**Product**

A powered vacuum attachment for a mini crawler crane. It grips a glass pane, turns it and sets it in the facade.

**Who needs it and why**

- Glazing contractors who work where a large crane cannot go.
- Each unit is ordered by one customer, who expects repairs with catalogue parts and hand tools.
- 60 a year.

**Load**

- 800 kg indoors.
- 400 kg on building sites, still held after any one vacuum failure.
- Panes down to 1.5 × 0.85 m.
- EN 13155: factor of two on holding, an alarm, and no release by a single action.

**Movement under load**

- Tilt from lying flat, gripped from above, to 30° past upright: 5°/s.
- Sideways swing 35° each way: 5°/s.
- Endless rotation in the pane's own plane: 9°/s.
- Every axis holds if oil or power fails.

**Crane interface**

- Boom tip 270 mm high, with two upright pins at 210 mm centres, made for 22 mm holes.
- A lower steady grips two 48 mm crossbars, 280 mm long. They lie 385 and 581 mm below the middle of the pins and 74 mm in front of them. It pulls fore and aft with up to 10 kN.
- Oil: 200 bar, 20 l/min, ISO 7241-A 3/8 couplings.
- Control: 12 V, 2.5 A, 16-pole connector.

**Limits**

- 350 kg with all accessories, boom adapter and parking support.
- Parked: 1.6 × 1.1 m of floor, 1.5 m high.
- Vacuum supply: 12 V, at most 80 W for pumping, and half an hour of it without the crane.
- Rain, dust and rough handling.

**Cost and maker**

- Works cost under €15,000.
- The maker is a steel fabrication and machining shop. There is no money for casting patterns or dies, and its deburring tumbler takes pieces up to 300 mm.

The designer's answer:

## How many pads, and who holds what

At the alarm level of 0.7 bar, a 275 mm pad pulls 59,400 mm² × 0.07 N/mm² = 4.16 kN. On an upright pane only friction holds. With a coefficient of 0.5, for dry glass, and a factor of two, that leaves 1.04 kN, or 106 kg a pad. About 27° short of upright the weight also pulls the pane off, and a pad holds only 95 kg. There 800 kg needs nine pads, so I take ten, in two equal vacuum circuits.

Ten fixed pads would span about 2.0 × 1.04 m, too large for the smallest pane and for the parking space. So six pads stay on the frame, within 1.29 × 0.73 m, and four ride on removable extension arms. Each end of the frame has one corner pad on either circuit, and each extension plugs into the circuit that its tube's corner pad isn't on. The vacuum lines are red or blue by circuit, so an extension with a blue line goes into a tube whose corner pad has a red one, and the other way round. So either circuit alone still holds both ends of the pane.

If one circuit fails, the other has three pads at one end and two at the other. With the extensions at their shorter reach, the three lie on average 536 mm from the middle and the two 640 mm. When the frame's long axis is level, the two carry 400 kg × 536 / 1,176 = 182 kg, or 91 each. With both corner pads of an end on one circuit it would be 104. An alarm at 0.6 bar would leave only 81 kg a pad; 0.7 leaves 95.

## A frame whose tubes take the extensions

Six 55 × 4.5 mm square tubes run out from a round hub. A solid bar of equal bending strength would be 44 mm square and twice as heavy, and it could not take an extension inside it. The 45 mm extensions slide into the four diagonal tubes, and at least 180 mm stays inside. The fixed pads hang on short trunnions welded to the tube sides, which leaves the bores free.

The pads' brackets are folded from 8 mm plate. If half the pads fail at 800 kg, a pad carries up to 182 kg, or 1.79 kN, 114 mm from its pivot. Crosswise, one bracket then pulls with 1.79 kN × 114 / 72 = 2.83 kN, 26 mm from its screws, and takes half the side load 76 mm above its foot. That makes 0.14 kN·m, or about 246 MPa between the screw holes, against 355 MPa yield. Plate of 6 mm would see about 455 MPa. The brackets on the extensions are clamped to the tube and bend less.

## Two tilt joints instead of one

The tilt range is at least 120°. With one cylinder on one pivot, the lever at both ends falls to about half its best value. I split the movement between an arm root and a wrist, 564 mm apart.

The pane's centre can lie 564 + 525 = 1,089 mm from the arm root, so 800 kg gives 8.5 kN·m there. The head's own weight adds an estimated 1.9 kN·m. A 75 mm cylinder pushes 79.5 kN at 180 bar, and its shortest lever is 150 mm, which gives 11.9 kN·m against 10.4.

The wrist cylinder lifts by pulling. Its ring area gives 62 kN on at least 141 mm, about 8.7 kN·m, against under 5 needed. A smaller cylinder would do there, but one design for both joints halves the drawings, fixtures and spares, and serves the cost aim.

The pivots are 30 mm pins of 42CrMo4 in composite bushes. At 200 bar a cylinder loads each cheek with 44 kN about 28 mm from the bush's middle. That bends the pin to about 465 MPa, against 750 MPa yield.

## Sideways swing along the yoke

With the pads down and the pane swung 40°, the load gives 7.85 kN × 0.387 m × sin 40° = 1.95 kN·m. The head takes it to about 2.2. A second slewing drive like the one for pane rotation is rated at only 1.5 kN·m, and a larger one adds mass and cost.

Instead, a pinion on the swivel shaft lies between two 50 mm rack pistons. They give 2 × 35.3 kN × 50 mm = 3.5 kN·m at 180 bar before friction, about 3.0 rated. Bronze sleeves guide the racks, so the teeth's side load stays off the honed barrels.

The actuator sits at the yoke's rear and the slewing drive at its front, so the yoke carries the full torque between them. A folded deck closes floor and sides to a box, about twenty times stiffer in twist than the open channel.

## Endless rotation without a rotary joint

A bought worm slewing drive, 56:1, joins yoke and pad frame. Its 1.5 kN·m turns an 800 kg upright pane gripped up to about 190 mm off centre. At 9°/s the 50 cm³ motor turns at 84 rpm and takes 4.2 l/min.

If the pump sat on the yoke, vacuum and signals would have to cross an endless joint. So pump, batteries, reservoirs, vacuum valves and alarm all ride on the pad frame, and nothing crosses.

## Vacuum that outlives the crane

The crane's 12 V line gives 30 W and the pump takes 80 W, so the head carries two 4.5 Ah batteries. Nominally they last 9 Ah / 6.7 A = 1.3 h.

Each circuit has its own non-return valve, reservoir, filter, gauge and alarm switch. The pump starts at 0.74 bar and stops at 0.79. The ready lamp comes about two fifths later than with an alarm at 0.6 bar. Above some 600 m the pump no longer reaches 0.79 and runs on; the batteries' 1.3 h is reckoned for that. The ready lamp needs both alarm switches closed, so a broken lead raises the alarm just as a leak does. One lever releases the pane, but a sprung pin must be held out with the other hand.

## Holding without oil

Each tilt cylinder carries a twin counterbalance valve, joined to its ports by steel pipe, so a burst hose cannot drop the load. The swivel has its own such valve, and the worm locks itself. A four-section solenoid block on the arm feeds all axes. Its restrictors set the speeds, and port reliefs keep the motor to 140 bar. Hoses pass the joints in loops.

## Reaching the boom

A folded channel with two 15 mm ribs carries the ears for the boom pins. Two posts reach down to a second, identical channel, which holds the crossbars. The head bolts on with 14 M12 screws, so it can be parted from the adapter.

## What sixty a year means for making it

Castings would need patterns, so the head's structure is laser-cut and folded S355 plate and sawn tube, welded. Bores that must line up are finished after welding. Pieces up to 300 mm are tumbled. Most longer plates within reach of hands get their edges broken on the mill; the others, and tube ends, are brushed by hand. The swivel block is milled from C45. Pins, shaft, pinion and racks are 42CrMo4. Weldments on the head are painted, while stand and extensions are galvanised.

## Assembly, parking and service

1. Weld, bore and coat the structures, then press in the bushes.
2. Fit out the frame's boxes, add the slewing drive and pads, and bolt on the yoke.
3. Set in the wrist bracket, push the shaft through, and build the swivel actuator on its rear end.
4. Pin on arm, base bracket and cylinders, bolt on the adapter, and lay and bleed the hoses.

The head parks pads down in a stand, with the extensions upright in sockets. Pumps, valves, switches and seals are catalogue parts, and lids and pivot pins come off with hand tools.

## Check against the brief

- **800 kg:** to be tested. By calculation, with the pane gripped at its centre, ten pads hold about 950 kg at the worst angle, and both tilt joints and the swing exceed their need. Of these the arm root has the least margin, 14 % before seal friction and return pressure, which must be reckoned in before release. The slewing drive's supplier must still confirm its tilting load.
- **400 kg after one vacuum failure:** by calculation met with the factor of two on dry glass only; to be tested. With the pane gripped at its centre and the frame's long axis level, the most loaded pads carry 91 kg each, and hold 95 at the worst angle. A friction under 0.48 or a grip some 20 mm off centre uses that up. Wet glass is not shown: its friction must be measured, and pad area added if it falls short. At 800 kg both circuits are needed to keep the factor of two.
- **Smallest pane:** met, pads within 1.29 × 0.73 m.
- **Tilt:** met, from flat to 44° past upright with the adapter upright. At the flat end less than 1° is to spare, and 1 mm of cylinder length takes 0.4° of it, so that tolerance has yet to be set.
- **Swing and rotation:** met, 40° each way and endless.
- **Speeds:** a tilt cylinder needs at most 4.3 l/min of the 20. To be set and tested.
- **Holding without oil or power:** valves and worm provide it; to be tested under load.
- **Mass:** estimated at 315 kg with stand and adapter; to be weighed.
- **Parked size:** met, about 1.37 × 0.94 m and 1.30 m high.
- **Vacuum supply:** met, with an 80 W pump. Half an hour holds even if the batteries give only half their capacity.
- **Rain, dust and rough handling:** not shown. The lids have gaskets, but the main switch and charge socket need sealed types or caps; then to be tested.
- **EN 13155:** the functions are there, but beacon and siren fail with the pump's batteries or 15 A fuse, so the alarm needs its own supply; holding and alarm to be tested.
- **Boom, oil and control interfaces:** sizes met, with ears at 210 mm and 272 mm between the ribs; one 30 W coil at a time draws the 2.5 A. The steady's 10 kN bends each post to 10 kN × 445 mm / 2 / 16.7 cm³ = 133 MPa, against 355; the posts' welds and the channels' legs are still to be calculated.
- **Cost:** not costed; parts and hours must be priced before release. The shared cylinder, the bought slewing drive and the plate weldments serve it.

Two trade-offs remain. No axis has a position sensor, so the operator steers by eye. And two of the parked extensions must be drawn up before their pads can swing past the swivel barrels.

design.py (build123d, millimetres) builds the pieces and their assembly, and ends with product, the parts list, where each made piece names the folder of its shop programs. Part 1 of 5:

FILE: design.py
"""Four-axis hydraulic vacuum glass manipulator for 800 kg, parked pads down in its stand."""

import math
from functools import cache

from build123d import *


# Axes. The pane turns about z; the swivel lies along y; the wrist and the arm tilt about x.
SWIVEL_Z = 543
WRIST_Y, WRIST_Z = -195, 644
ARM_L = 564
ARM_DROP, BOOM_TILT, LEAN = 71, 6.5, 7  # parked: the arm below level, the adapter and the swivel off upright
ARM_RANGE, WRIST_RANGE, SWIVEL_SWING = (-1, 67), (-6, 61), 40  # the cylinders' stroke ends are the stops
CRANE_LIFT = 800

# Threads as (major diameter, pitch), and clearance holes
COARSE = {3: 0.5, 4: 0.7, 5: 0.8, 6: 1, 8: 1.25, 10: 1.5, 12: 1.75}
CLEAR = {3: 3.4, 4: 4.5, 5: 5.5, 6: 6.6, 8: 9, 10: 11, 12: 13.5}
G18, G14, G12 = (9.73, 0.907), (13.16, 1.337), (20.96, 1.814)  # ISO 228 G1/8, G1/4 and G1/2
RUN = 0.04  # an f7 shaft in its bush; a bush is sold oversize for its H7 seat, and is drawn as pressed in
WELD_GAP = 0.3  # a boss in its cut hole
LEAD_IN, BARREL_LEAD = 1, 4  # a chamfer; the length of the cone that leads a seal into its barrel
EDGE_BREAK = 0.3  # the chamfer that the mill gives a long plate's cut edges; like a tumbled edge it is left undrawn
BRUSHED = 0.2  # the radius that a deburring brush gives the ends of long tubes, and the edges of sheet that neither tumbler nor mill can take
WELD_BEVEL = 4  # on both sides of a barrel's seam; with the cap's spigot as backing, the weld goes through the wall

# Stand
STAND_W, STAND_L, STAND_T = 890, 1330, 4
STAND_END = STAND_L / 2 - STAND_T
RAIL_W, RAIL_H, RAIL_WALL, RAIL_TOP = 50, 40, 3, 140
RAIL_X, RAIL_Y = (STAND_W - RAIL_W) / 2, STAND_END - RAIL_W / 2
VENT_D, VENT_IN, DRAIN_UP = 10, 60, 9  # drains for the zinc bath and for rain
FOOT_L, FOOT_H, FOOT_SOLE, FOOT_HOLE = 100, RAIL_TOP - RAIL_H, 50, 10
GABLE_H, GABLE_TOP, GABLE_HOLE_IN = 253, 70, 50
FORK_T, FORK_L, FORK_GAP, FORK_PIN_Y = 5, 100, 65, 590
FORK_PIN_ROOM = 32  # the stubs' hole for the fork pin, which finds it when the crane sets the head down 10 mm off
SOCKET_W, SOCKET_WALL, SOCKET_H, SOCKET_Y, SPARE_SOCKET_Y = 50, 2, 85, 490, 160
REST_W, REST_H, REST_MITRE, REST_X, REST_Y = 40, 54, 50, 417, -130
LOCK_PIN_D, LOCK_HOLE, FORK_GRIP, SOCKET_GRIP = 12, 12.5, 80, 60
FORK_PIN_OUT, SOCKET_PIN_OUT, EXTENSION_UP = 420, 90, 100
EXTENSION_W, EXTENSION_WALL, EXTENSION_L, EXTENSION_END = 45, 3, 565, 40
EXTENSION_PIN_R, EXTENSION_PAD_RS = 520, (945, 845)  # at work: the cross pin in a diagonal, and the pad's two reaches; 180 mm at least stay in the tube

# Pad frame
TUBE_W, TUBE_WALL, FRAME_TOP = 55, 4.5, 298
FRAME_Z = FRAME_TOP - TUBE_W / 2
HUB_R, HUB_T, HUB_BORE, RIM_W, RIM_T = 215, 10, 110, 35, 8
HUB_TOP = FRAME_TOP + HUB_T
TIE_X, TIE_W, TIE_T, TIE_L = 110, 40, 6, 520  # two flat bars under the diagonals carry their bending across the hub
BAND_T, BAND_H, BAND_ARC = 4, 50, 116
BAND_L = math.radians(BAND_ARC) * (HUB_R - BAND_T / 2)
SPREAD = 24  # the diagonals off the frame's long axis
STUB, DIAGONAL = (105, 625), (150, 600)  # the tubes' ends, from the hub's centre
CORNER_PAD_R = 557
MIDDLE_PAD_R = 328
BRACE_W, BRACE_H, BRACE_WALL, BRACE_R = 30, 50, 3, 488
TAB_W, TAB_H, TAB_T, TAB_R, COUPLER_UP, COUPLER_THREAD = 44, 32, 4, 570, 17, (14, 1)
BEACON_AT, BEACON_Z, SIREN_AT, SMALL_PLATE_T, STUD = (-88, -436), 280, (62, 385), 4, (12, 1.75)
SIREN_PLATE = (75, 335, 470)  # width, and its ends along the diagonal
TANK_W, TANK_H, TANK_WALL, TANK_L, TANK_Y, TANK_Z, TANK_END_T, TANK_LAND = 80, 50, 3, 180, 135, 209, 8, 4  # clear of the pane when the pads' lips lie flat
TANK_BOSS_AT, TANK_BOSS_OUT, TANK_DRAIN = 36, 5, (20, -16)  # the pump switch's boss along a reservoir and out of it, and the drain in its end
MANIFOLD_X, MANIFOLD_YS, MANIFOLD_Z = -110, (-50, -112), 225
MANIFOLD_L, MANIFOLD_W, MANIFOLD_LEGS, MANIFOLD_PITCH = 124, 22, 80, 17

# Pads
PAD_D, DISC_D, DISC_T, PAD_H, PAD_PIVOT = 275, 250, 20, 34, 80
PAD_SCREW_X, PAD_SCREW_Y, PAD_PORT = 62, 22, (45, -62)
BRACKET_T, BRACKET_W, BRACKET_FOOT, BRACKET_EAR = 8, 72, 52, 22
TRUNNION_SPIGOT, TRUNNION_COLLAR_D, TRUNNION_COLLAR, TRUNNION_PLAY = 3, 22, 4, 0.5  # stubs on both sides of a tube carry a pad, and leave the bore free
TRUNNION_L = TRUNNION_COLLAR + BRACKET_T + 2 * TRUNNION_PLAY
PAD_WASHER = (18, 6.4, 1.6)  # ISO 7093 M6
FRAME_GRIP, EXTENSION_GRIP = TUBE_W / 2 + TRUNNION_COLLAR + TRUNNION_PLAY, EXTENSION_W / 2  # the brackets hang free on the frame, and are clamped to an extension
LOOSE_TUBE = ((72, -128, 19), (135, -95, 26), (148, 0, 50), (95, 68, 88), (15, 66, 116), (-24, 10, 120), (-18, -110, 122))  # an extension's tube, from its pad over the arm's end
COVER_R, COVER_HEM, COVER_T, PLEATS = 141, 92, 0.8, (7, 4, 6, 3, 8, 5)

# Boxes, drawn on the +x side: the control box is turned half round
BOX_IN, BOX_OUT, BOX_Z, BOX_T, BOX_BEND = 220, 403, 219, 2, 2
LID_TOP, LID_T, LID_LIP, LID_GAP, LID_SCREW_Z = HUB_TOP + RIM_T, 1.5, 22, 0.2, 301
FRONT_LIP, LID_TAB_W = 13, 16  # the front lip is cut back between its screws
CORNER_GAP, BEND_RELIEF = 0.5, 1
GASKET_W, GASKET_T, GASKET_SQUEEZE = 10, 3, 1
BOX_TOP = LID_TOP - LID_T - GASKET_T + GASKET_SQUEEZE
CONTROL_BOX, PUMP_BOX = (-210, 18), (-370, 10)  # their ends along y
TONGUE = (250, 292)  # the side walls run on to the frame between these heights
GAUGES_AT, GAUGE_THREAD = ((278, -89), (278, -41)), (40, 1.5)
LAMPS_Y, LAMP_Z, LAMP_THREAD = (-130, -70, -100), 243, (12, 1)
JACK_AT, JACK_THREAD = (388, 270), (8, 1)
SWITCH_AT, SWITCH_D = (255, 265), 20
FUSE_AT = (-255, 248)  # in the pump box's inner wall
BOARD_AT, BOARD_L, BOARD_W, BOARD_T, BOARD_IN, STANDOFF_H, STANDOFF_D = (303, -155), 130, 96, 2, 5, 8, 4.2
HEADER_PITCH, HEADER_ROW, HEADER_H, HEADER_POLES = 16, 36, 12, 5.08
HEADER_NAMES = {1: ("battery", "switch", "pump", "red tank", "blue tank", "siren", "beacon"), -1: ("charger", "lever", "red pads", "blue pads", "ready", "warning", "flat battery")}
HEADERS = {name: ((k - 3) * HEADER_PITCH, row * HEADER_ROW) for row, names in HEADER_NAMES.items() for k, name in enumerate(names)}
ENTRY_COLUMNS, ENTRY_ROW, ENTRY_PITCH = {238: ("battery", "switch", "pump", "lever"), 312: ("red tank", "red pads", "blue pads"), 338: ("blue tank", "siren", "beacon")}, -84, 24
CONTROL_ENTRIES = {name: (x, ENTRY_ROW + k * ENTRY_PITCH) for x, names in ENTRY_COLUMNS.items() for k, name in enumerate(names)}
PUMP_ENTRIES, PUMP_TUBES = ((240, -200), (255, -305), (240, -165)), ((237, -40), (237, -10))
LEAD_GLAND, TUBE_GLAND = (12, 15, 22, 6), (16, 19, 25, 9.5)  # thread, across flats, height and bore; the domes are inside, clear of the pane
GLAND_PITCH, GLAND_STUD, GLAND_NUT_T = 1.5, 8, 4
BATTERY, BATTERY_X, BATTERY_YS = (101, 90, 70), 340, (-290, -200)
STRAP_T, STRAP_W, STRAP_FOOT, STRAP_WING, STRAP_LIP = 2, 30, 24, 110, 15
PUMP_AT, PUMP_FEET, PUMP_AXIS = (310, -88), (110, 44), 42
TRAY_X, TRAY_L, TRAY_Z, TRAY_T, TRAY_LIP, TRAY_BACK, TRAY_BOLTS = (245, 365), 185, 250, 3, 36, 42, ((272, 276), (335, 276))
HAND_VALVE_AT, HAND_VALVE_PITCH, SPINDLE_UP = (315, -340), 46, 24
LEVER_T, SECTOR_R, SECTOR_ARC = 5, 38, (60, 180)
CATCH_R, CATCH_ANGLE, CATCH_GAP, LUG_T, LUG_R, LUG_FOOT = 30, 75, 0.5, 8, 12, 32  # the sprung pin that locks the lever at "hold"

# The lever's catch, the swivel's grease nipple and the reservoirs' drain plugs, as sold
INDEX_PLUNGER_D = 12  # body's thread
INDEX_PLUNGER_PITCH = 1.5  # thread pitch, fine
INDEX_PLUNGER_PIN = 6  # pin diameter, hardened, -0.02 to -0.05
INDEX_PLUNGER_TRAVEL = 6  # the pin stands out by, and draws back by
INDEX_PLUNGER_THREAD = 20  # thread length under the hexagon
INDEX_PLUNGER_AF = 14  # hexagon across flats
INDEX_PLUNGER_HEX = 7  # hexagon height
INDEX_PLUNGER_KNOB = 25  # knob diameter
INDEX_PLUNGER_KNOBH = 24  # knob height
GREASE_NIPPLE_D = 8  # thread, major diameter
GREASE_NIPPLE_DEEP = 5.5  # length of the thread
GREASE_NIPPLE_AF = 9  # hexagon, across flats
GREASE_NIPPLE_BODY = 3  # height of the hexagon
GREASE_NIPPLE_ANGLE = 0  # the head's lean from the thread's axis
GREASE_NIPPLE_Z = 3  # height at which the head's axis leaves the thread's
GREASE_NIPPLE_OUT = 0  # along the head's axis to its foot
GREASE_NIPPLE_HEAD = 6.5  # diameter of the head's bead, which the coupler grips
SCREW_PLUG_D = 9.728  # thread's major diameter
SCREW_PLUG_PITCH = 0.907  # thread pitch
SCREW_PLUG_L = 8  # length under the collar
SCREW_PLUG_COLLAR = 14  # collar diameter
SCREW_PLUG_C = 3  # collar thickness
SCREW_PLUG_S = 5  # hexagon across flats, socket or head
SCREW_PLUG_SOCKET = 5  # socket depth, 0 with a hexagon head
SCREW_PLUG_HEAD = 0  # hexagon head's height above the collar, 0 with a socket

# Slewing drive: a bought worm gearbox on a ball ring, with its orbital motor
SLEW_H, SLEW_R, SLEW_RATIO, RING_BOLT_R, CASE_BOLT_R, CASE_BORE = 106, 112, 56, 82, 94, 70
WORM_Y, WORM_UP, WORM_R, WORM_ENDS, WORM_CASE_R, WORM_CAP_D = 118, 68, 20, (-112, 136), 37, 80
RACE_R, RACE_UP, BALL_D = 60, 58, 16
MOTOR_L, MOTOR_FLANGE_T, MOTOR_PORTS = 128, 14, (-16, 16)
MOTOR_BOLTS, MOTOR_PILOT, MOTOR_FLANGE_R = 106.4, 82.55, 48  # SAE A flange

# Yoke
YOKE_Z, YOKE_W, YOKE_FRONT, YOKE_REAR, YOKE_TOP = HUB_TOP + SLEW_H, 250, 67, -430, 655
YOKE_SIDE_T, YOKE_FRONT_T, YOKE_REAR_T, YOKE_FLOOR_T, YOKE_SIDE_H, YOKE_NOSE_R = 10, 15, 12, 14, 54, 108
YOKE_DECK_T, YOKE_DECK_BEND, YOKE_DECK_H, YOKE_DECK_END, SNIPE = 5, 10, 49, -115, 8  # closes the yoke to a box, which carries the swivel's torque
YOKE_SEAT, SEAT_DEPTH, YOKE_DRAIN_D, YOKE_DRAINS = 130, 1, 6, [(x, y) for x in (-95, 95) for y in (-150, -400)]  # the floor is faced to here for the slewing case
CENTRING_BORE, CENTRING_SPIGOT, CENTRING_PRESS = 58, 8, 0.08
YOKE_IN = YOKE_W / 2 - YOKE_SIDE_T
FRONT_JOURNAL, REAR_JOURNAL, FRONT_BUSH_D, REAR_BUSH_D, JOURNAL_L = 40, 50, 44, 55, 40
FRONT_BOSS_D, FRONT_BOSS_Y, REAR_BOSS_D, REAR_BOSS_Y = 70, 40, 84, -436
THRUST_T, END_PLAY, FRONT_THRUST, REAR_THRUST, THRUST_RIM = 3, 0.2, (62, 41), (72, 51), 1.5  # each washer lies in a recess of its hub
HOSE_CLAMP_AT = (-285, 442)

# Swivel actuator: one pinion between two rack pistons
BLOCK_W, BLOCK_H, BLOCK_L, BLOCK_LID_T = 124, 216, 86, 10
BLOCK_Y = YOKE_REAR - BLOCK_L / 2
BLOCK_BOLTS = [(x, y) for x in (-22, 0, 22) for y in (-97, 97)]
MODULE, TEETH, BACKLASH, PINION_W, PINION_FROM, SQUARE, SQUARE_R, SQUARE_PLAY = 5, 20, 0.3, 46, -22, 40, 5, 0.1
PITCH_R, TOOTH_PITCH = MODULE * TEETH / 2, math.pi * MODULE
POCKET_D, POCKET_FLOOR = 114, -23
RACK_D, RACK_OFF, RACK_L, RACK_FLAT, RACK_GAPS, RACK_SEAL_D, RACK_SEAL_AT = 50, 60, 300, 160, 9, 40, 134
SLEEVE_D, SLEEVE_BORE, SLEEVE_WINDOW = 55, 49.7, 96  # bronze sleeves take the teeth's side load, and keep the racks off the honed bores
NIPPLE_AT, NIPPLE_THREAD = (46, 0), (GREASE_NIPPLE_D, 1)
SWIVEL_BARREL_D, SWIVEL_BARREL_L, SWIVEL_PILOT_D, SWIVEL_PILOT, SWIVEL_CAP_T = 60, 188, 58, 6, 12
SWIVEL_FLANGE_W, SWIVEL_FLANGE_T, SWIVEL_FLANGE_BOLTS = 80, 11, 60
RACK_STOP = RACK_L / 2 + math.ceil(math.radians(SWIVEL_SWING) * PITCH_R) + 1 - BLOCK_W / 2
END_WASHER_D, END_WASHER_T = 56, 6
SWIVEL_VALVE, SWIVEL_VALVE_BOLTS, SWIVEL_PORT_Y, ELBOW_HEIGHT, ELBOW_ARM = (70, 90, 28), 66, 22, 16, 34

# Wrist bracket, about the wrist pin: x forward, y up
CHEEK_T, CHEEK_OUT = 10, 68
CHEEK_IN = CHEEK_OUT - CHEEK_T
WRIST_ROD_PIN, WRIST_FRONT, WRIST_REAR, WRIST_BOTTOM = (187, 0), 227, -177, -135
BULKHEAD_T, BULKHEAD_H, DECK_T, DECK_UP, DECK_L = 12, 100, 6, 40, 320
FRONT_HUB_D, FRONT_HUB_L, REAR_HUB_D, REAR_HUB_L, SET_SCREW_IN = 70, 40, 80, 70, 55
FRONT_HUB_Y = FRONT_BOSS_Y - THRUST_T - END_PLAY - FRONT_HUB_L
REAR_HUB_Y = REAR_BOSS_Y + JOURNAL_L + THRUST_T + END_PLAY
BUFFER_AT, BUFFER_D, BUFFER_L = (81, -48), 36, 50
SPARE_HOLE_AT, SPARE_HOLE_D = (126, -12), 5

# Arm, about its root pin: x along it, y to its back
ARM_W, ARM_DEPTH, ARM_LUG_R, ARM_WEB_T, ARM_WEB_IN, ARM_WEB_END = 110, 84, 38, 6, 6, 40
ARM_IN = ARM_W / 2 - CHEEK_T
UPPER_LUG, LOWER_LUG = (16, 128), (536, -82)
VALVE_PLATE_X, VALVE_PLATE_L, VALVE_PLATE_H, VALVE_PLATE_T = 250, 150, 74, 6
VALVE_SLOTS = [(x, y) for x in (-50, 0, 50) for y in (17, 56)]
DISTRIBUTOR_T, SECTIONS = 60, (-54, -18, 18, 54)

# Pins
PIN_D, PIN_HEAD_D, PIN_HEAD_T, PIN_FLOAT = 30, 36, 6, 0.3
PIN_THREAD, PIN_THREAD_L, PIN_TAIL_D, PIN_TAIL, PIN_FLATS = (25, 1.5), 13, 22, 8, 17  # the nut seats on a shoulder; a spanner on the tail's flats holds against it
NIB_D, NIB_L, NIB_AT, NIB_TO = 6, 10, 4, 17.3  # a dowel under the head lies in a notch of the cheek or boss, and keeps the pin from turning
NOTCH_W, NOTCH_TO = NIB_D + 0.4, NIB_TO + 0.4
BUSH_D, BUSH_L, BOSS_D, BOSS_L, PIVOT_D, PIVOT_L = 34, 30, 50, 13.5, 56, 115

# Base bracket and boom adapter, about the arm's root pin: x forward, y up
BASE_CYLINDER_PIN, BASE_NOSE_R = (-80, -166), 44  # the pin lies in front of the adapter's post
FLANGE_W, FLANGE_H, FLANGE_T, FLANGE_BACK, FLANGE_MID = 230, 290, 12, -130, -64
CHANNEL_W, CHANNEL_WEB, CHANNEL_DEPTH, CHANNEL_H, CHANNEL_T, CHANNEL_BEND = 292, 212, 110, 272, 6, 14
CHANNEL_MIDS, CHANNEL_WINDOW, CHANNEL_HOLE, CHANNEL_HOLE_PITCH, LEG_HOLE_IN = (-69, -552), 80, 28, 98, 32
FLANGE_HOLES = [(x, y) for x in (-84, 84) for y in (-117, -39, 39, 117)] + [(x, y) for x in (-42, 0, 42) for y in (-117, 117)]
POST_W, POST_DEPTH, POST_WALL, POST_ENDS, POST_MITRE, POST_BACK = 40, 80, 4, (-676, -92), 40, -203
RIB_T, EAR_X, EAR_R, EAR_BACK, EAR_HOLE = 15, 105, 25, 152, 22
RUNG_D, RUNG_WALL = 48, 5
CONNECTOR_AT, CONNECTOR_EARS, CONNECTOR = (-76, 14), ((18, 44), (-18, -44)), (52, 74, 57)

# Tilt cylinders, closed: z runs from the base pin to the rod pin
BORE, BARREL_D, ROD_D, CLOSED, STROKE = 75, 85, 35, 422, 207
EYE_D, EYE_L, EYE_FLAT = 60, 86, 24
EYE_PILOT_D, EYE_PILOT, ROD_ROOT_D, ROD_BEVEL = 8, 3, 15, 7  # a pilot centres the eye; the rod is coned down for a deep weld
BARREL_FROM, BARREL_TO, CAP_SPIGOT = 38, 365, 6
PISTON_FROM, PISTON_L, PISTON_SEAT, PISTON_THREAD, PISTON_TAIL = 68, 38, 24, (24, 2), 24  # the rod's tail stops on the cap
PISTON_NUT_H, NUT_RECESS_D, NUT_RECESS = 24, 44, 6  # three threads stand beyond the nut
PISTON_GROOVES = ((3, 7, BORE - 3), (15, 8, BORE - 11), (28, 7, BORE - 3))  # start, width and root of ring, seal and ring
ROD_RING_AT, GLAND_RING_AT, GLAND_RING_D, ROD_SEAL_AT, SEAL_D, SEAL_L, SEAL_GROOVE = 92, 331, 70, 340, 45, 7, 8
GLAND_CORD, GLAND_RING_ROOM, BACK_UP_T = 3, 4, 1.4  # the O-ring, its share of the groove, and the back-up ring on its dry side
SCARF_ANGLE, SCARF_GAP = 30, 0.2  # the back-up ring's joint
GLAND_FROM, GLAND_T, GLAND_THREAD, GLAND_THREAD_L = PISTON_FROM + PISTON_L + STROKE, 10, (80, 1.5), 18
PORTS_Z, PORT_BOSS_D, PORT_BOSS_H, PORT_HOLE = (57, 319), 22, 14, 8
BOSS_SEAT_D, BOSS_SEAT_DEPTH = 22.5, 1.5
HOLDING_VALVE_Z, HOLDING_VALVE, HOLDING_BOLTS, HOLDING_PORTS, HOLDING_SINK, VALVE_PAD_W, VALVE_PAD_T = 217, (48, 30, 150), 124, 44, 10, 20, 8
PIPE_D, PIPE_WALL, PIPE_R, UNION_H, UNION_GRIP = 10, 1.5, 18, 20, 12  # every end is straight for 33 mm or more, as DIN 2353 asks
CYLINDER_ROLLS = (150, -90)  # where the ports look, on the arm's and the wrist's cylinder

UP, DOWN = (Align.CENTER, Align.CENTER, Align.MIN), (Align.CENTER, Align.CENTER, Align.MAX)
CUT = Mode.SUBTRACT


def sin(angle):
    return math.sin(math.radians(angle))


def cos(angle):
    return math.cos(math.radians(angle))


def tan(angle):
    return math.tan(math.radians(angle))


def place(origin, z, x):
    return Plane(origin=origin, x_dir=x, z_dir=z).location


def outline(*corners):
    """A polygon of (x, y) corners; (x, y, r) is a rounded one."""
    if sum(a[0] * b[1] - a[1] * b[0] for a, b in zip(corners, corners[1:] + corners[:1])) < 0:
        corners = corners[::-1]
    with BuildSketch(mode=Mode.PRIVATE) as shape:
        with BuildLine():
            Polyline(*[corner[:2] for corner in corners], close=True)
        make_face()
        for x, y, *radius in corners:
            if radius:
                fillet(shape.vertices().sort_by_distance((x, y, 0))[0], radius[0])
    return shape.sketch


def belt(*discs):
    """The outline that runs anticlockwise round (x, y, r) discs: r < 0 is a hollow curve, r = 0 a corner."""
    spans = []
    for (x0, y0, r0), (x1, y1, r1) in zip(discs, discs[1:] + discs[:1]):
        heading = math.atan2(y1 - y0, x1 - x0) - math.asin((r1 - r0) / math.hypot(x1 - x0, y1 - y0))
        out = Vector(math.sin(heading), -math.cos(heading))
        spans.append((Vector(x0, y0) + out * r0, Vector(x1, y1) + out * r1))
    with BuildSketch(mode=Mode.PRIVATE) as shape:
        with BuildLine():
            for (start, end), (following, _) in zip(spans, spans[1:] + spans[:1]):
                Line(start, end)
                if (following - end).length > 1e-6:
                    TangentArc(end, following, tangent=end - start)
        make_face()
    return shape.sketch


def profile(*points):
    """Half the section of a turned piece, from (radius, z) points."""
    return Plane.XZ * outline(*points)


def sleeve_section(outer, bore, length, start=0, edge=LEAD_IN):
    """Half the section of a sleeve with all four edges broken."""
    r, b, end = outer / 2, bore / 2, start + length
    return profile((b + edge, start), (r - edge, start), (r, start + edge), (r, end - edge), (r - edge, end), (b + edge, end), (b, end - edge), (b, start + edge))


def groove(inner, outer, start, width):
    return profile((inner / 2, start), (outer / 2, start), (outer / 2, start + width), (inner / 2, start + width))


def tube_section(width, depth, wall):
    with BuildSketch(mode=Mode.PRIVATE) as section:
        RectangleRounded(width, depth, 1.5 * wall)
        RectangleRounded(width - 2 * wall, depth - 2 * wall, 0.5 * wall, mode=CUT)
    return section.sketch


def sawn(section, length, start=0, end=0, edge=0):
    """A length of stock along z; its ends are mitred about y, and their edges rounded by edge."""
    with BuildPart(mode=Mode.PRIVATE) as bar:
        extrude(Plane.XY.offset(-100) * section, length + 200)
        split(bisect_by=Plane((0, 0, 0), z_dir=(-sin(start), 0, cos(start))), keep=Keep.TOP)
        split(bisect_by=Plane((0, 0, length), z_dir=(-sin(end), 0, cos(end))), keep=Keep.BOTTOM)
        if edge:
            fillet(bar.edges().filter_by(Axis.Z, reverse=True), edge)
    return bar.part


def flange(origin, out, up, width, wall, thickness, radius, edge=0):
    """A square bend and its wall. origin: on the outer face of the sheet, under the middle of the wall's outer face; wall: its outline, y from that face; edge rounds the wall's free edges."""
    knee, along = radius + thickness, Vector(up).cross(Vector(out))
    with BuildPart(mode=Mode.PRIVATE) as leg:
        extrude(Plane(Vector(origin), x_dir=along, z_dir=out) * wall, thickness, dir=-Vector(out))
        if edge:
            rims = leg.edges().filter_by(Axis(origin, out), reverse=True)
            fillet(rims.filter_by(lambda rim: (rim.center() - Vector(origin)).dot(Vector(up)) > knee + 2 * BEND_RELIEF), edge)
    with BuildPart(mode=Mode.PRIVATE) as bent:
        with BuildSketch(Plane(Vector(origin), x_dir=out, z_dir=-along)):
            with Locations((-knee, knee)):
                Circle(knee)
                Circle(radius, mode=CUT)
                Rectangle(knee, knee, align=(Align.MIN, Align.MAX), mode=Mode.INTERSECT)
        extrude(amount=width / 2, both=True)
        add(leg.part)
    return bent.part


def strip(width, low, high, corner=0):
    """A wall's plain outline."""
    top = (corner,) if corner else ()
    return outline((-width / 2, low), (width / 2, low), (width / 2, high, *top), (-width / 2, high, *top))


def bore_through(d, *points, plane=Plane.XY):
    """Holes right through the piece in hand, square to the plane."""
    with Locations(*[plane.location * Pos(*point) for point in points]):
        Cylinder(d / 2, 3000, mode=CUT)


def pin_holes(stock, *points):
    """Holes for the pivot pins in the cheek in hand, each with the notch for its pin's dowel; stock is left for the reamer."""
    bore_through(PIN_D - stock, *points)
    with Locations(*points):
        Box(NOTCH_W, NOTCH_TO, CHEEK_T, align=(Align.CENTER, Align.MIN, Align.MIN), mode=CUT)


def pin_on(start, way, d, length, mode=Mode.ADD):
    """A cylinder on the piece in hand, from a point along a direction."""
    with Locations(Plane(start, z_dir=way)):
        Cylinder(d / 2, length, align=UP, mode=mode)


def polygon(radius, sides):
    return outline(*[(radius * cos(360 * k / sides), radius * sin(360 * k / sides)) for k in range(sides)])


def hexagon_on(start, way, flats, length, mode=Mode.ADD):
    extrude(Plane(start, z_dir=way) * polygon(flats / 2 / cos(30), 6), length, dir=way, mode=mode)


def grid(x, y):
    """The four corners of a rectangle of that size."""
    return [(i * x / 2, j * y / 2) for i in (-1, 1) for j in (-1, 1)]


def circle_of_eight(radius):
    return [(radius * cos(22.5 + 45 * k), radius * sin(22.5 + 45 * k)) for k in range(8)]


X, Y, Z = Vector(1, 0, 0), Vector(0, 1, 0), Vector(0, 0, 1)
YOKE_BOLTS = circle_of_eight(CASE_BOLT_R)
MANIFOLD_SCREWS = [(MANIFOLD_X + side * MANIFOLD_LEGS / 2, y) for y in MANIFOLD_YS for side in (-1, 1)]


# ---------------------------------------------------------------- Stand

def rail(length):
    with BuildPart() as part:
        add(sawn(tube_section(RAIL_W, RAIL_H, RAIL_WALL), length, -45, 45))
        for z in (VENT_IN, length - VENT_IN):
            pin_on((0, 0, z), Y, VENT_D, RAIL_H, CUT)
    return part.part


def make_long_rail():
    return rail(2 * RAIL_Y)


def make_end_rail():
    return rail(2 * RAIL_X)


GABLE_HOLES = [(side * (STAND_W / 2 - GABLE_HOLE_IN), FOOT_H / 2) for side in (-1, 1)]


def make_gable():
    x, top = STAND_W / 2, GABLE_TOP / 2
    with BuildPart() as part:
        extrude(outline((-x, 0), (x, 0), (x, FOOT_H), (top, GABLE_H, 10), (-top, GABLE_H, 10), (-x, FOOT_H)), STAND_T)
        bore_through(FOOT_HOLE, *GABLE_HOLES)
    return part.part


def make_foot():
    knee = 2 * STAND_T
    with BuildPart() as part:
        extrude(strip(FOOT_L, knee, FOOT_SOLE, 5), STAND_T)
        add(flange((0, 0, 0), -Y, Z, FOOT_L, strip(FOOT_L, knee, FOOT_H), STAND_T, STAND_T))
        bore_through(FOOT_HOLE, (0, FOOT_H / 2), plane=Plane.XZ)
    return part.part


def make_fork_plate():
    """Stands on the end rail. Origin on the floor at the gable; x runs outward."""
    with BuildPart() as part:
        extrude(outline((0, RAIL_TOP), (0, FRAME_TOP, 6), (-FORK_L, FRAME_TOP, 6), (-FORK_L, 225, 10), (5 - RAIL_W, RAIL_TOP)), FORK_T)
        bore_through(LOCK_HOLE, (FORK_PIN_Y - STAND_END, FRAME_Z))
    return part.part


def make_saddle():
    with BuildPart() as part:
        Box(FORK_GAP, FORK_L - 10, FORK_T, align=UP)
    return part.part


def make_socket():
    with BuildPart() as part:
        add(sawn(tube_section(SOCKET_W, SOCKET_W, SOCKET_WALL), SOCKET_H))
        bore_through(LOCK_HOLE, (0, EXTENSION_END), plane=Plane.XZ)
        pin_on((0, 0, DRAIN_UP), Y, VENT_D, SOCKET_W, CUT)
    return part.part


def make_box_rest():
    with BuildPart() as part:
        add(sawn(tube_section(REST_W, REST_W, RAIL_WALL), REST_H, 0, REST_MITRE))
        pin_on((0, 0, DRAIN_UP), X, VENT_D, REST_W, CUT)
    return part.part


EXTENSION_PAD_AT = EXTENSION_L - EXTENSION_END
EXTENSION_HOLES = (EXTENSION_END, *[EXTENSION_PAD_AT + EXTENSION_PIN_R - r for r in EXTENSION_PAD_RS], EXTENSION_PAD_AT)  # for the stand's pin, the two reaches and the pad


def make_extension_arm():
    with BuildPart() as part:
        add(sawn(tube_section(EXTENSION_W, EXTENSION_W, EXTENSION_WALL), EXTENSION_L, edge=BRUSHED))
        bore_through(LOCK_HOLE, *[(0, z) for z in EXTENSION_HOLES], plane=Plane.XZ)
    return part.part


# ---------------------------------------------------------------- Pad frame

def make_hub_plate():
    with BuildPart() as part:
        Cylinder(HUB_R, HUB_T, align=UP)
        bore_through(HUB_BORE + WELD_GAP, (0, 0))  # takes the spigot of the slewing ring
        bore_through(CLEAR[12], *circle_of_eight(RING_BOLT_R))
        bore_through(6, *MANIFOLD_SCREWS)
    return part.part


def make_hub_rim():
    with BuildPart() as part:
        Cylinder(HUB_R, RIM_T, align=UP)
        bore_through(2 * (HUB_R - RIM_W), (0, 0))
    return part.part


def make_hub_tie():
    with BuildPart() as part:
        Box(TIE_W, TIE_L, TIE_T, align=UP)
    return part.part


def make_hub_band():
    with BuildPart() as part:
        revolve(profile((HUB_R - BAND_T, 0), (HUB_R, 0), (HUB_R, BAND_H), (HUB_R - BAND_T, BAND_H)), Axis.Z, BAND_ARC)
    return part.part


STUB_HOLES = ((LOCK_HOLE, MIDDLE_PAD_R - STUB[0]), (FORK_PIN_ROOM, FORK_PIN_Y - STUB[0]))
DIAGONAL_HOLES = ((LOCK_HOLE, EXTENSION_PIN_R - DIAGONAL[0]), (LOCK_HOLE, CORNER_PAD_R - DIAGONAL[0]))


def radial_tube(ends, holes):
    with BuildPart() as part:
        add(sawn(tube_section(TUBE_W, TUBE_W, TUBE_WALL), ends[1] - ends[0], edge=BRUSHED))
        for d, z in holes:
            bore_through(d, (0, z), plane=Plane.YZ)
    return part.part


def make_stub_tube():
    return radial_tube(STUB, STUB_HOLES)


def make_diagonal_tube():
    return radial_tube(DIAGONAL, DIAGONAL_HOLES)


TRUNNION = [((LOCK_HOLE - WELD_GAP) / 2, -TRUNNION_SPIGOT), ((LOCK_HOLE - WELD_GAP) / 2, 0), (TRUNNION_COLLAR_D / 2, 0), (TRUNNION_COLLAR_D / 2, TRUNNION_COLLAR),
            (LOCK_PIN_D / 2, TRUNNION_COLLAR), (LOCK_PIN_D / 2, TRUNNION_L - LEAD_IN / 2), ((LOCK_PIN_D - LEAD_IN) / 2, TRUNNION_L)]


def make_pad_trunnion():
    """z runs out from the tube's side."""
    with BuildPart() as part:
        revolve(profile((0, -TRUNNION_SPIGOT), *TRUNNION, (0, TRUNNION_L)), Axis.Z)
        bore_through(6, (0, 0))
    return part.part


BRACE_L = (BRACE_R * sin(SPREAD) - TUBE_W / 2) / cos(SPREAD) - TUBE_W / 2


def make_brace():
    with BuildPart() as part:
        add(sawn(tube_section(BRACE_W, BRACE_H, BRACE_WALL), BRACE_L, 0, SPREAD))
    return part.part


def make_coupler_tab():
    with BuildPart() as part:
        extrude(strip(TAB_W, 0, TAB_H, 14), TAB_T)
        bore_through(COUPLER_THREAD[0] + 0.5, (0, COUPLER_UP))
    return part.part


def make_beacon_plate():
    reach = -BEACON_AT[0] - TUBE_W / 2
    with BuildPart() as part:
        extrude(outline((reach, -36), (reach, 36), (-36, 36, 30), (-36, -36, 30)), SMALL_PLATE_T)
        bore_through(CLEAR[12], (0, 0))
    return part.part


def make_siren_plate():
    """Origin at the hub's centre; y runs along the diagonal."""
    width, near, far = SIREN_PLATE
    x = TUBE_W / 2
    with BuildPart() as part:
        extrude(outline((x, near), (x + width, near, 12), (x + width, far, 12), (x, far)), SMALL_PLATE_T)
        bore_through(CLEAR[12], SIREN_AT)
    return part.part


def make_tank_tube():
    with BuildPart() as part:
        add(sawn(tube_section(TANK_W, TANK_H, TANK_WALL), TANK_L))
        pin_on((0, 0, TANK_BOSS_AT), -X, PORT_BOSS_D, TANK_W, CUT)
    return part.part


def make_tank_end():
    with BuildPart() as part:
        with BuildSketch():
            RectangleRounded(TANK_W + 2 * TANK_LAND, TANK_H + 2 * TANK_LAND, 2 * TANK_LAND)
        extrude(amount=TANK_END_T)
        bore_through(G14[0], (0, 0))
        bore_through(G18[0], TANK_DRAIN)
    return part.part


def make_tank_wall():
    """Parts the two circuits' reservoirs, and hangs them under the frame."""
    x, low, top = TANK_W / 2 + TANK_LAND, -TANK_H / 2 - TANK_LAND, FRAME_TOP - TUBE_W - TANK_Z
    with BuildPart() as part:
        extrude(outline((-x, low, 2 * TANK_LAND), (x, low, 2 * TANK_LAND), (x, top), (-x, top)), TANK_END_T)
    return part.part


def make_pad_bracket():
    """y runs away from the tube; the slots take up the two sizes of tube."""
    knee, half = 2 * BRACKET_T, BRACKET_W / 2
    ear = belt((-half, knee, 0), (half, knee, 0), (half - 10, 30, 10), (0, PAD_PIVOT, BRACKET_EAR), (10 - half, 30, 10))
    with BuildPart() as part:
        extrude(strip(BRACKET_W, knee, BRACKET_FOOT, 10), BRACKET_T)
        add(flange((0, 0, 0), -Y, Z, BRACKET_W, ear, BRACKET_T, BRACKET_T))
        bore_through(LOCK_HOLE, (0, PAD_PIVOT), plane=Plane.XZ)
        with BuildSketch():
            with Locations(*[(x, PAD_SCREW_X - (FRAME_GRIP + EXTENSION_GRIP) / 2) for x in (-PAD_SCREW_Y, PAD_SCREW_Y)]):
                SlotCenterToCenter(FRAME_GRIP - EXTENSION_GRIP, CLEAR[8], rotation=90)
        extrude(amount=BRACKET_T, mode=CUT)
    return part.part


# ---------------------------------------------------------------- Boxes

BOX_X, BOX_W = (BOX_IN + BOX_OUT) / 2, BOX_OUT - BOX_IN
BOARD_HOLES = grid(BOARD_L - 2 * BOARD_IN, BOARD_W - 2 * BOARD_IN)
STRAP_SPAN = BATTERY_YS[1] - BATTERY_YS[0] + BATTERY[1] + 2 * STRAP_T
STRAP_Y = sum(BATTERY_YS) / 2
STRAP_BOLTS = [(BATTERY_X, STRAP_Y + side * (STRAP_SPAN / 2 + STRAP_FOOT - 9)) for side in (-1, 1)]
PUMP_SCREWS = [(PUMP_AT[0] + x, PUMP_AT[1] + y) for x, y in grid(*PUMP_FEET)]


def front_screws(ends):
    """From the middle of a box's front wall."""
    return [side * 0.35 * (ends[1] - ends[0]) for side in (1, 0, -1)]


def lid_screws(ends):
    """Point on the wall's outer face and outward direction of each screw of a lid."""
    front = [(Vector(BOX_OUT, sum(ends) / 2 + y, LID_SCREW_Z), X) for y in front_screws(ends)]
    return front + [(Vector(x, y, LID_SCREW_Z), way) for x in (BOX_IN + 25, BOX_OUT - 25) for y, way in zip(ends, (-Y, Y))]


def winged(half, knee, reach, high):
    """One side of a wall's outline, from its bend up: it widens to reach, to close a corner."""
    return [(half, knee), (half, knee + BEND_RELIEF), (reach, knee + BEND_RELIEF), (reach, high)]


def other_side(points):
    return [(-x, *rest) for x, *rest in reversed(points)]


def folded_box(ends, brushed=0):
    """A tray of four walls, whose corners and bend reliefs are welded tight. Its end walls run on as tongues, which are welded to the hub band and to a diagonal."""
    knee, high, middle = BOX_T + BOX_BEND, BOX_TOP - BOX_Z, sum(ends) / 2
    long, wide = ends[1] - ends[0] - 2 * knee, BOX_W - 2 * knee
    reach = (-ends[0] * tan(SPREAD) + TUBE_W / 2 / cos(SPREAD), math.sqrt(HUB_R ** 2 - (ends[1] - BOX_T) ** 2))
    low, top = (z - BOX_Z for z in TONGUE)
    with BuildPart() as part:
        with Locations((BOX_X, middle, BOX_Z)):
            Box(wide, long, BOX_T, align=UP)
        edge = winged(long / 2 - BEND_RELIEF, knee, long / 2 + BOX_BEND - CORNER_GAP, high)
        for x, out in ((BOX_IN, -X), (BOX_OUT, X)):
            add(flange((x, middle, BOX_Z), out, Z, long - 2 * BEND_RELIEF, outline(*edge, *other_side(edge)), BOX_T, BOX_BEND, brushed))
        edge = winged(wide / 2 - BEND_RELIEF, knee, BOX_W / 2, high)
        for y, side, tip in zip(ends, (-1, 1), reach):
            tongue = [(BOX_W / 2, low), (BOX_X - tip, low), (BOX_X - tip, top), (BOX_W / 2, top)]
            wall = [*edge[:-1], *tongue, edge[-1], *other_side(edge)]
            add(flange((BOX_X, y, BOX_Z), Y * side, Z, wide - 2 * BEND_RELIEF, outline(*[(side * u, v) for u, v in wall]), BOX_T, BOX_BEND, brushed))
        for point, out in lid_screws(ends):
            pin_on(point, -out, 3.3, BOX_T, CUT)
    return part.part


def make_control_box():
    with BuildPart() as part:
        add(folded_box(CONTROL_BOX))
        bore_through(TUBE_GLAND[0] + 0.5, *GAUGES_AT)
        bore_through(LEAD_GLAND[0] + 0.5, *CONTROL_ENTRIES.values())
        bore_through(STANDOFF_D, *[(BOARD_AT[0] + x, BOARD_AT[1] + y) for x, y in BOARD_HOLES])
        for y in LAMPS_Y:
            pin_on((BOX_OUT, y, LAMP_Z), -X, LAMP_THREAD[0] + 0.2, BOX_T, CUT)
        for (x, z), d in ((JACK_AT, JACK_THREAD[0] + 0.2), *[(bolt, CLEAR[6]) for bolt in TRAY_BOLTS]):
            pin_on((x, CONTROL_BOX[0], z), Y, d, BOX_T, CUT)
    return part.part


def make_pump_box(brushed=BRUSHED):
    with BuildPart() as part:
        add(folded_box(PUMP_BOX, brushed))
        bore_through(TUBE_GLAND[0] + 0.5, *PUMP_TUBES)
        bore_through(LEAD_GLAND[0] + 0.5, *PUMP_ENTRIES)
        pin_on((BOX_IN, *FUSE_AT), X, LAMP_THREAD[0] + 0.2, BOX_T, CUT)
        bore_through(CLEAR[6], *PUMP_SCREWS, *STRAP_BOLTS)
        pin_on((SWITCH_AT[0], PUMP_BOX[0], SWITCH_AT[1]), Y, SWITCH_D, BOX_T, CUT)
    return part.part


def folded_lid(ends, inner, brushed):
    """Three lips hang over the box; the fourth edge, at x = inner, follows the hub's rim."""
    knee, skirt = 2 * LID_T, LID_GAP + LID_T
    x1, y0, y1 = BOX_OUT + skirt, ends[0] - skirt, ends[1] + skirt
    long, wide, slope = y1 - y0 - 2 * knee - 2 * BEND_RELIEF, x1 - knee - BEND_RELIEF - BOX_IN, LID_LIP - FRONT_LIP
    edge = winged(long / 2, knee, (y1 - y0) / 2 - LID_T - CORNER_GAP, FRONT_LIP)
    tab = [(LID_TAB_W / 2 + slope, FRONT_LIP, 4), (LID_TAB_W / 2, LID_LIP, 4)]
    tabs = [(y + u, *rest) for y in front_screws(ends) for u, *rest in tab + other_side(tab)]
    end_lip = [*winged(wide / 2, knee, wide / 2 + BEND_RELIEF + knee, LID_LIP), (-wide / 2, LID_LIP, 2), (-wide / 2, knee)]
    with BuildPart() as part:
        extrude(Plane.XY.offset(LID_TOP - LID_T) * outline((inner, y0 + knee, 6), (x1 - knee, y0 + knee), (x1 - knee, y1 - knee), (inner, y1 - knee)), LID_T, dir=Z)
        bore_through(2 * HUB_R + 6, (0, 0))
        add(flange((x1, (y0 + y1) / 2, LID_TOP), X, -Z, long, outline(*edge, *tabs, *other_side(edge)), LID_T, LID_T, brushed))
        for y, side in ((y0, -1), (y1, 1)):
            add(flange((BOX_IN + wide / 2, y, LID_TOP), Y * side, -Z, wide, outline(*[(side * u, *rest) for u, *rest in end_lip]), LID_T, LID_T, brushed))
        if brushed:
            fillet(part.edges().filter_by(Plane.XY).filter_by_position(Axis.X, 0, BOX_IN - BEND_RELIEF / 2), brushed)
        for point, out in lid_screws(ends):
            pin_on(point, out, CLEAR[4], skirt, CUT)
    return part.part


def make_control_lid(brushed=BRUSHED):
    with BuildPart() as part:
        add(folded_lid(CONTROL_BOX, 190, brushed))
        bore_through(GAUGE_THREAD[0] + 0.5, *GAUGES_AT)
    return part.part


def make_pump_lid(brushed=BRUSHED):
    return folded_lid(PUMP_BOX, 210, brushed)


def make_gasket(ends):
    """Foam strip under a lid, on all four walls; it is drawn free, into their edges."""
    with BuildPart() as part:
        with BuildSketch(Plane((BOX_X, sum(ends) / 2, LID_TOP - LID_T))):
            Rectangle(BOX_W, ends[1] - ends[0])
            offset(amount=-GASKET_W, mode=CUT)
        extrude(amount=-GASKET_T)
    return part.part


def make_battery_strap():
    knee, top, half = 2 * STRAP_T, BATTERY[2], STRAP_SPAN / 2
    side = [(half + STRAP_FOOT, 0), (half + STRAP_FOOT, STRAP_T), (half, STRAP_T, STRAP_T), (half, top + STRAP_T, knee)]
    inside = [(half - STRAP_T, top, STRAP_T), (half - STRAP_T, 0, knee)]
    right = inside + side
    with BuildPart() as part:
        extrude(Plane.YZ * outline(*right, *[(-y, *rest) for y, *rest in reversed(right)]), STRAP_W / 2, both=True)
        with Locations((0, 0, top)):
            Box(BATTERY[0] + 2 * STRAP_T - 2 * knee, STRAP_WING, STRAP_T, align=UP)
        for out in (-X, X):
            add(flange(out * (BATTERY[0] / 2 + STRAP_T) + Z * (top + STRAP_T), out, -Z, STRAP_WING, strip(STRAP_WING, knee, STRAP_LIP, 4), STRAP_T, STRAP_T))
        bore_through(CLEAR[6], *[(0, y - STRAP_Y) for _, y in STRAP_BOLTS])
    return part.part


def make_valve_tray():
    knee, (x0, x1), back = 2 * TRAY_T, TRAY_X, CONTROL_BOX[0]
    wide, long = x1 - x0 - knee - TRAY_T, TRAY_L - knee - TRAY_T
    with BuildPart() as part:
        extrude(Plane.XY.offset(TRAY_Z) * outline((x0, back - TRAY_L, 12), (x1 - knee, back - TRAY_L), (x1 - knee, back - knee), (x0, back - knee)), TRAY_T, dir=Z)
        add(flange((x0 + wide / 2, back, TRAY_Z), Y, Z, wide, strip(wide, knee, TRAY_BACK, 6), TRAY_T, TRAY_T))
        add(flange((x1, back - TRAY_L + long / 2, TRAY_Z), X, Z, long, strip(long, knee, TRAY_LIP, 12), TRAY_T, TRAY_T))
        bore_through(CLEAR[6], *[(HAND_VALVE_AT[0], HAND_VALVE_AT[1] + side * HAND_VALVE_PITCH / 2) for side in (-1, 1)])
        for x, z in TRAY_BOLTS:
            pin_on((x, back, z), -Y, CLEAR[6], TRAY_T, CUT)
    return part.part


CATCH_AT, CATCH_THREAD = (CATCH_R * cos(CATCH_ANGLE), SPINDLE_UP + CATCH_R * sin(CATCH_ANGLE)), (INDEX_PLUNGER_D, INDEX_PLUNGER_PITCH)


def make_catch_lug():
    """Stands on the tray beside the lever. Origin under the spindle; y runs up."""
    with BuildPart() as part:
        extrude(belt((CATCH_AT[0] - LUG_FOOT / 2, 0, 0), (CATCH_AT[0] + LUG_FOOT / 2, 0, 0), (*CATCH_AT, LUG_R)), LUG_T)
        bore_through(CATCH_THREAD[0], CATCH_AT)
    return part.part


def make_relay_board():
    with BuildPart() as part:
        Box(BOARD_L, BOARD_W, BOARD_T, align=UP)
        bore_through(3.2, *BOARD_HOLES)
    return part.part


# ---------------------------------------------------------------- Yoke

def make_yoke_floor():
    """The seat under it, at z = 0, is left bare of paint."""
    with BuildPart() as part:
        with BuildSketch(Plane.XY.offset(-SEAT_DEPTH)):
            add(strip(2 * YOKE_IN, YOKE_REAR + YOKE_REAR_T, YOKE_FRONT))
            Circle(YOKE_NOSE_R)
        extrude(amount=SEAT_DEPTH + YOKE_FLOOR_T)
        Box(YOKE_W, 2 * YOKE_SEAT, SEAT_DEPTH, align=DOWN, mode=CUT)
        bore_through(CASE_BORE, (0, 0))
        bore_through(CLEAR[12], *YOKE_BOLTS)
        bore_through(YOKE_DRAIN_D, *YOKE_DRAINS)
    return part.part


def make_yoke_deck():
    """Origin on its top face, over the lip, which stands on the floor; the snipes clear the floor's welds."""
    knee, drop = YOKE_DECK_T + YOKE_DECK_BEND, YOKE_DECK_H - YOKE_FLOOR_T
    with BuildPart() as part:
        extrude(strip(2 * YOKE_IN, YOKE_REAR + YOKE_REAR_T - YOKE_DECK_END, -knee), YOKE_DECK_T, dir=-Z)
        lip = [(YOKE_IN, knee), (YOKE_IN, drop - SNIPE), (YOKE_IN - SNIPE, drop)]
        add(flange((0, 0, 0), Y, -Z, 2 * YOKE_IN, outline(*lip, *other_side(lip)), YOKE_DECK_T, YOKE_DECK_BEND))
    return part.part


CENTRING_RING = [((CASE_BORE - RUN) / 2 - LEAD_IN, -CENTRING_SPIGOT), ((CASE_BORE - RUN) / 2, LEAD_IN - CENTRING_SPIGOT), ((CASE_BORE - RUN) / 2, 0), ((CASE_BORE + CENTRING_PRESS) / 2, LEAD_IN),
                 ((CASE_BORE + CENTRING_PRESS) / 2, YOKE_FLOOR_T)]


def make_centring_ring():
    """Pressed into the floor; its spigot enters the slewing case, and takes the upright pane's weight off the screws."""
    with BuildPart() as part:
        revolve(profile((CENTRING_BORE / 2, -CENTRING_SPIGOT), *CENTRING_RING, (CENTRING_BORE / 2, YOKE_FLOOR_T)), Axis.Z)
    return part.part

def make_yoke_side(brushed=BRUSHED):
    waist = YOKE_Z + YOKE_SIDE_H
    with BuildPart() as part:
        extrude(outline((YOKE_REAR, YOKE_Z, 10), (YOKE_FRONT, YOKE_Z), (YOKE_FRONT, waist, 10), (-345, waist, 70), (-395, YOKE_TOP, 15), (YOKE_REAR, YOKE_TOP)), YOKE_SIDE_T)
        if brushed:
            fillet(part.edges().filter_by(Plane.XY), brushed)
        bore_through(6, HOSE_CLAMP_AT)
    return part.part


def make_yoke_front():
    """Origin on the swivel axis, as in the rear plate."""
    bottom, waist = YOKE_Z + YOKE_FLOOR_T - SWIVEL_Z, YOKE_Z + YOKE_SIDE_H - SWIVEL_Z
    with BuildPart() as part:
        extrude(belt((-YOKE_IN, bottom, 0), (YOKE_IN, bottom, 0), (YOKE_IN, waist, 0), (0, 0, 48), (-YOKE_IN, waist, 0)), YOKE_FRONT_T)
        bore_through(FRONT_BOSS_D + WELD_GAP, (0, 0))
    return part.part


def make_yoke_rear():
    with BuildPart() as part:
        extrude(strip(2 * YOKE_IN, YOKE_Z - SWIVEL_Z, YOKE_TOP - SWIVEL_Z), YOKE_REAR_T)
        bore_through(REAR_BOSS_D + WELD_GAP, (0, 0))
        bore_through(12, *BLOCK_BOLTS)
    return part.part


def sleeve(outer, bore, length, start=0, edge=LEAD_IN):
    with BuildPart() as part:
        revolve(sleeve_section(outer, bore, length, start, edge), Axis.Z)
    return part.part


def make_ring(outer, bore, length):
    """A washer, bush, seal or standoff of plain section."""
    with BuildPart() as part:
        revolve(groove(bore, outer, 0, length), Axis.Z)
    return part.part


def make_front_boss():
    return sleeve(FRONT_BOSS_D, FRONT_BUSH_D, JOURNAL_L)


def make_rear_boss():
    return sleeve(REAR_BOSS_D, REAR_BUSH_D, JOURNAL_L)


def make_front_thrust_washer():
    return make_ring(*FRONT_THRUST, THRUST_T)


def make_rear_thrust_washer():
    return make_ring(*REAR_THRUST, THRUST_T)


# ---------------------------------------------------------------- Swivel actuator

BLOCK_PILOT, FLANGE_TAP, PILOT_SEAT = REAR_BOSS_D + 0.1, 17, SWIVEL_PILOT + 0.5
BLOCK_TAPS = [(side * RACK_OFF + y, z) for side in (-1, 1) for y, z in grid(SWIVEL_FLANGE_BOLTS, SWIVEL_FLANGE_BOLTS)]


def make_swivel_block():
    """z runs along the swivel axis, away from the yoke."""
    with BuildPart() as part:
        Box(BLOCK_W, BLOCK_H, BLOCK_L)
        pin_on((0, 0, POCKET_FLOOR), Z, POCKET_D, BLOCK_L, CUT)
        bore_through(BLOCK_PILOT, (0, 0))
        bore_through(CLEAR[12], *BLOCK_BOLTS)
        bore_through(SLEEVE_D, (RACK_OFF, 0), (-RACK_OFF, 0), plane=Plane.YZ)
        for side in (-1, 1):
            for y in (-RACK_OFF, RACK_OFF):
                pin_on((side * BLOCK_W / 2, y, 0), -X * side, SWIVEL_PILOT_D, PILOT_SEAT, CUT)
            for y, z in BLOCK_TAPS:
                pin_on((side * BLOCK_W / 2, y, z), -X * side, 10, FLANGE_TAP, CUT)
    return part.part


SLEEVE_L, WINDOW_FROM = BLOCK_W - 2 * PILOT_SEAT, RACK_OFF - POCKET_D / 2


def make_rack_sleeve():
    """Lies as its rack does; the pinion reaches through the window."""
    with BuildPart() as part:
        revolve(sleeve_section(SLEEVE_D - RUN, SLEEVE_BORE, SLEEVE_L, -SLEEVE_L / 2, LEAD_IN / 2), Axis.Z)
        with Locations((0, WINDOW_FROM + SLEEVE_D / 2, 0)):
            Box(SLEEVE_D, SLEEVE_D, SLEEVE_WINDOW, mode=CUT)
    return part.part


def make_swivel_lid():
    """Set on flange sealant; the pocket under it is packed with grease through the nipple."""
    with BuildPart() as part:
        with BuildSketch():
            RectangleRounded(BLOCK_W, BLOCK_H + 8, 6)
        extrude(amount=BLOCK_LID_T)
        bore_through(CLEAR[12], *BLOCK_BOLTS)
        bore_through(8, (0, SWIVEL_VALVE_BOLTS / 2), (0, -SWIVEL_VALVE_BOLTS / 2))
        bore_through(NIPPLE_THREAD[0], NIPPLE_AT)
    return part.part


SHAFT_FRONT, SHAFT_REAR = FRONT_BOSS_Y + JOURNAL_L, BLOCK_Y - PINION_FROM - PINION_W + 0.5
SHAFT_STEP, SHAFT_TAP = REAR_HUB_Y + REAR_HUB_L, 22
SHAFT_SQUARES = ((SHAFT_REAR, BLOCK_Y - PINION_FROM), (REAR_HUB_Y, SHAFT_STEP))
SHAFT = [((REAR_JOURNAL - RUN) / 2 - LEAD_IN, SHAFT_REAR), ((REAR_JOURNAL - RUN) / 2, SHAFT_REAR + LEAD_IN), ((REAR_JOURNAL - RUN) / 2, SHAFT_STEP - 5), ((FRONT_JOURNAL - RUN) / 2, SHAFT_STEP),
         ((FRONT_JOURNAL - RUN) / 2, SHAFT_FRONT - LEAD_IN), ((FRONT_JOURNAL - RUN) / 2 - LEAD_IN, SHAFT_FRONT)]


def make_swivel_shaft():
    """Two squares drive the wrist bracket's hub and the pinion."""
    with BuildPart() as part:
        revolve(profile((0, SHAFT_REAR), *SHAFT, (0, SHAFT_FRONT)), Axis.Z)
        for start, end in SHAFT_SQUARES:
            with BuildSketch(Plane.XY.offset(start)):
                Circle(REAR_JOURNAL)
                Rectangle(SQUARE - SQUARE_PLAY, SQUARE - SQUARE_PLAY, mode=CUT)
            extrude(amount=end - start, mode=CUT)
        pin_on((0, 0, SHAFT_REAR), Z, 12, SHAFT_TAP, CUT)
    return part.part
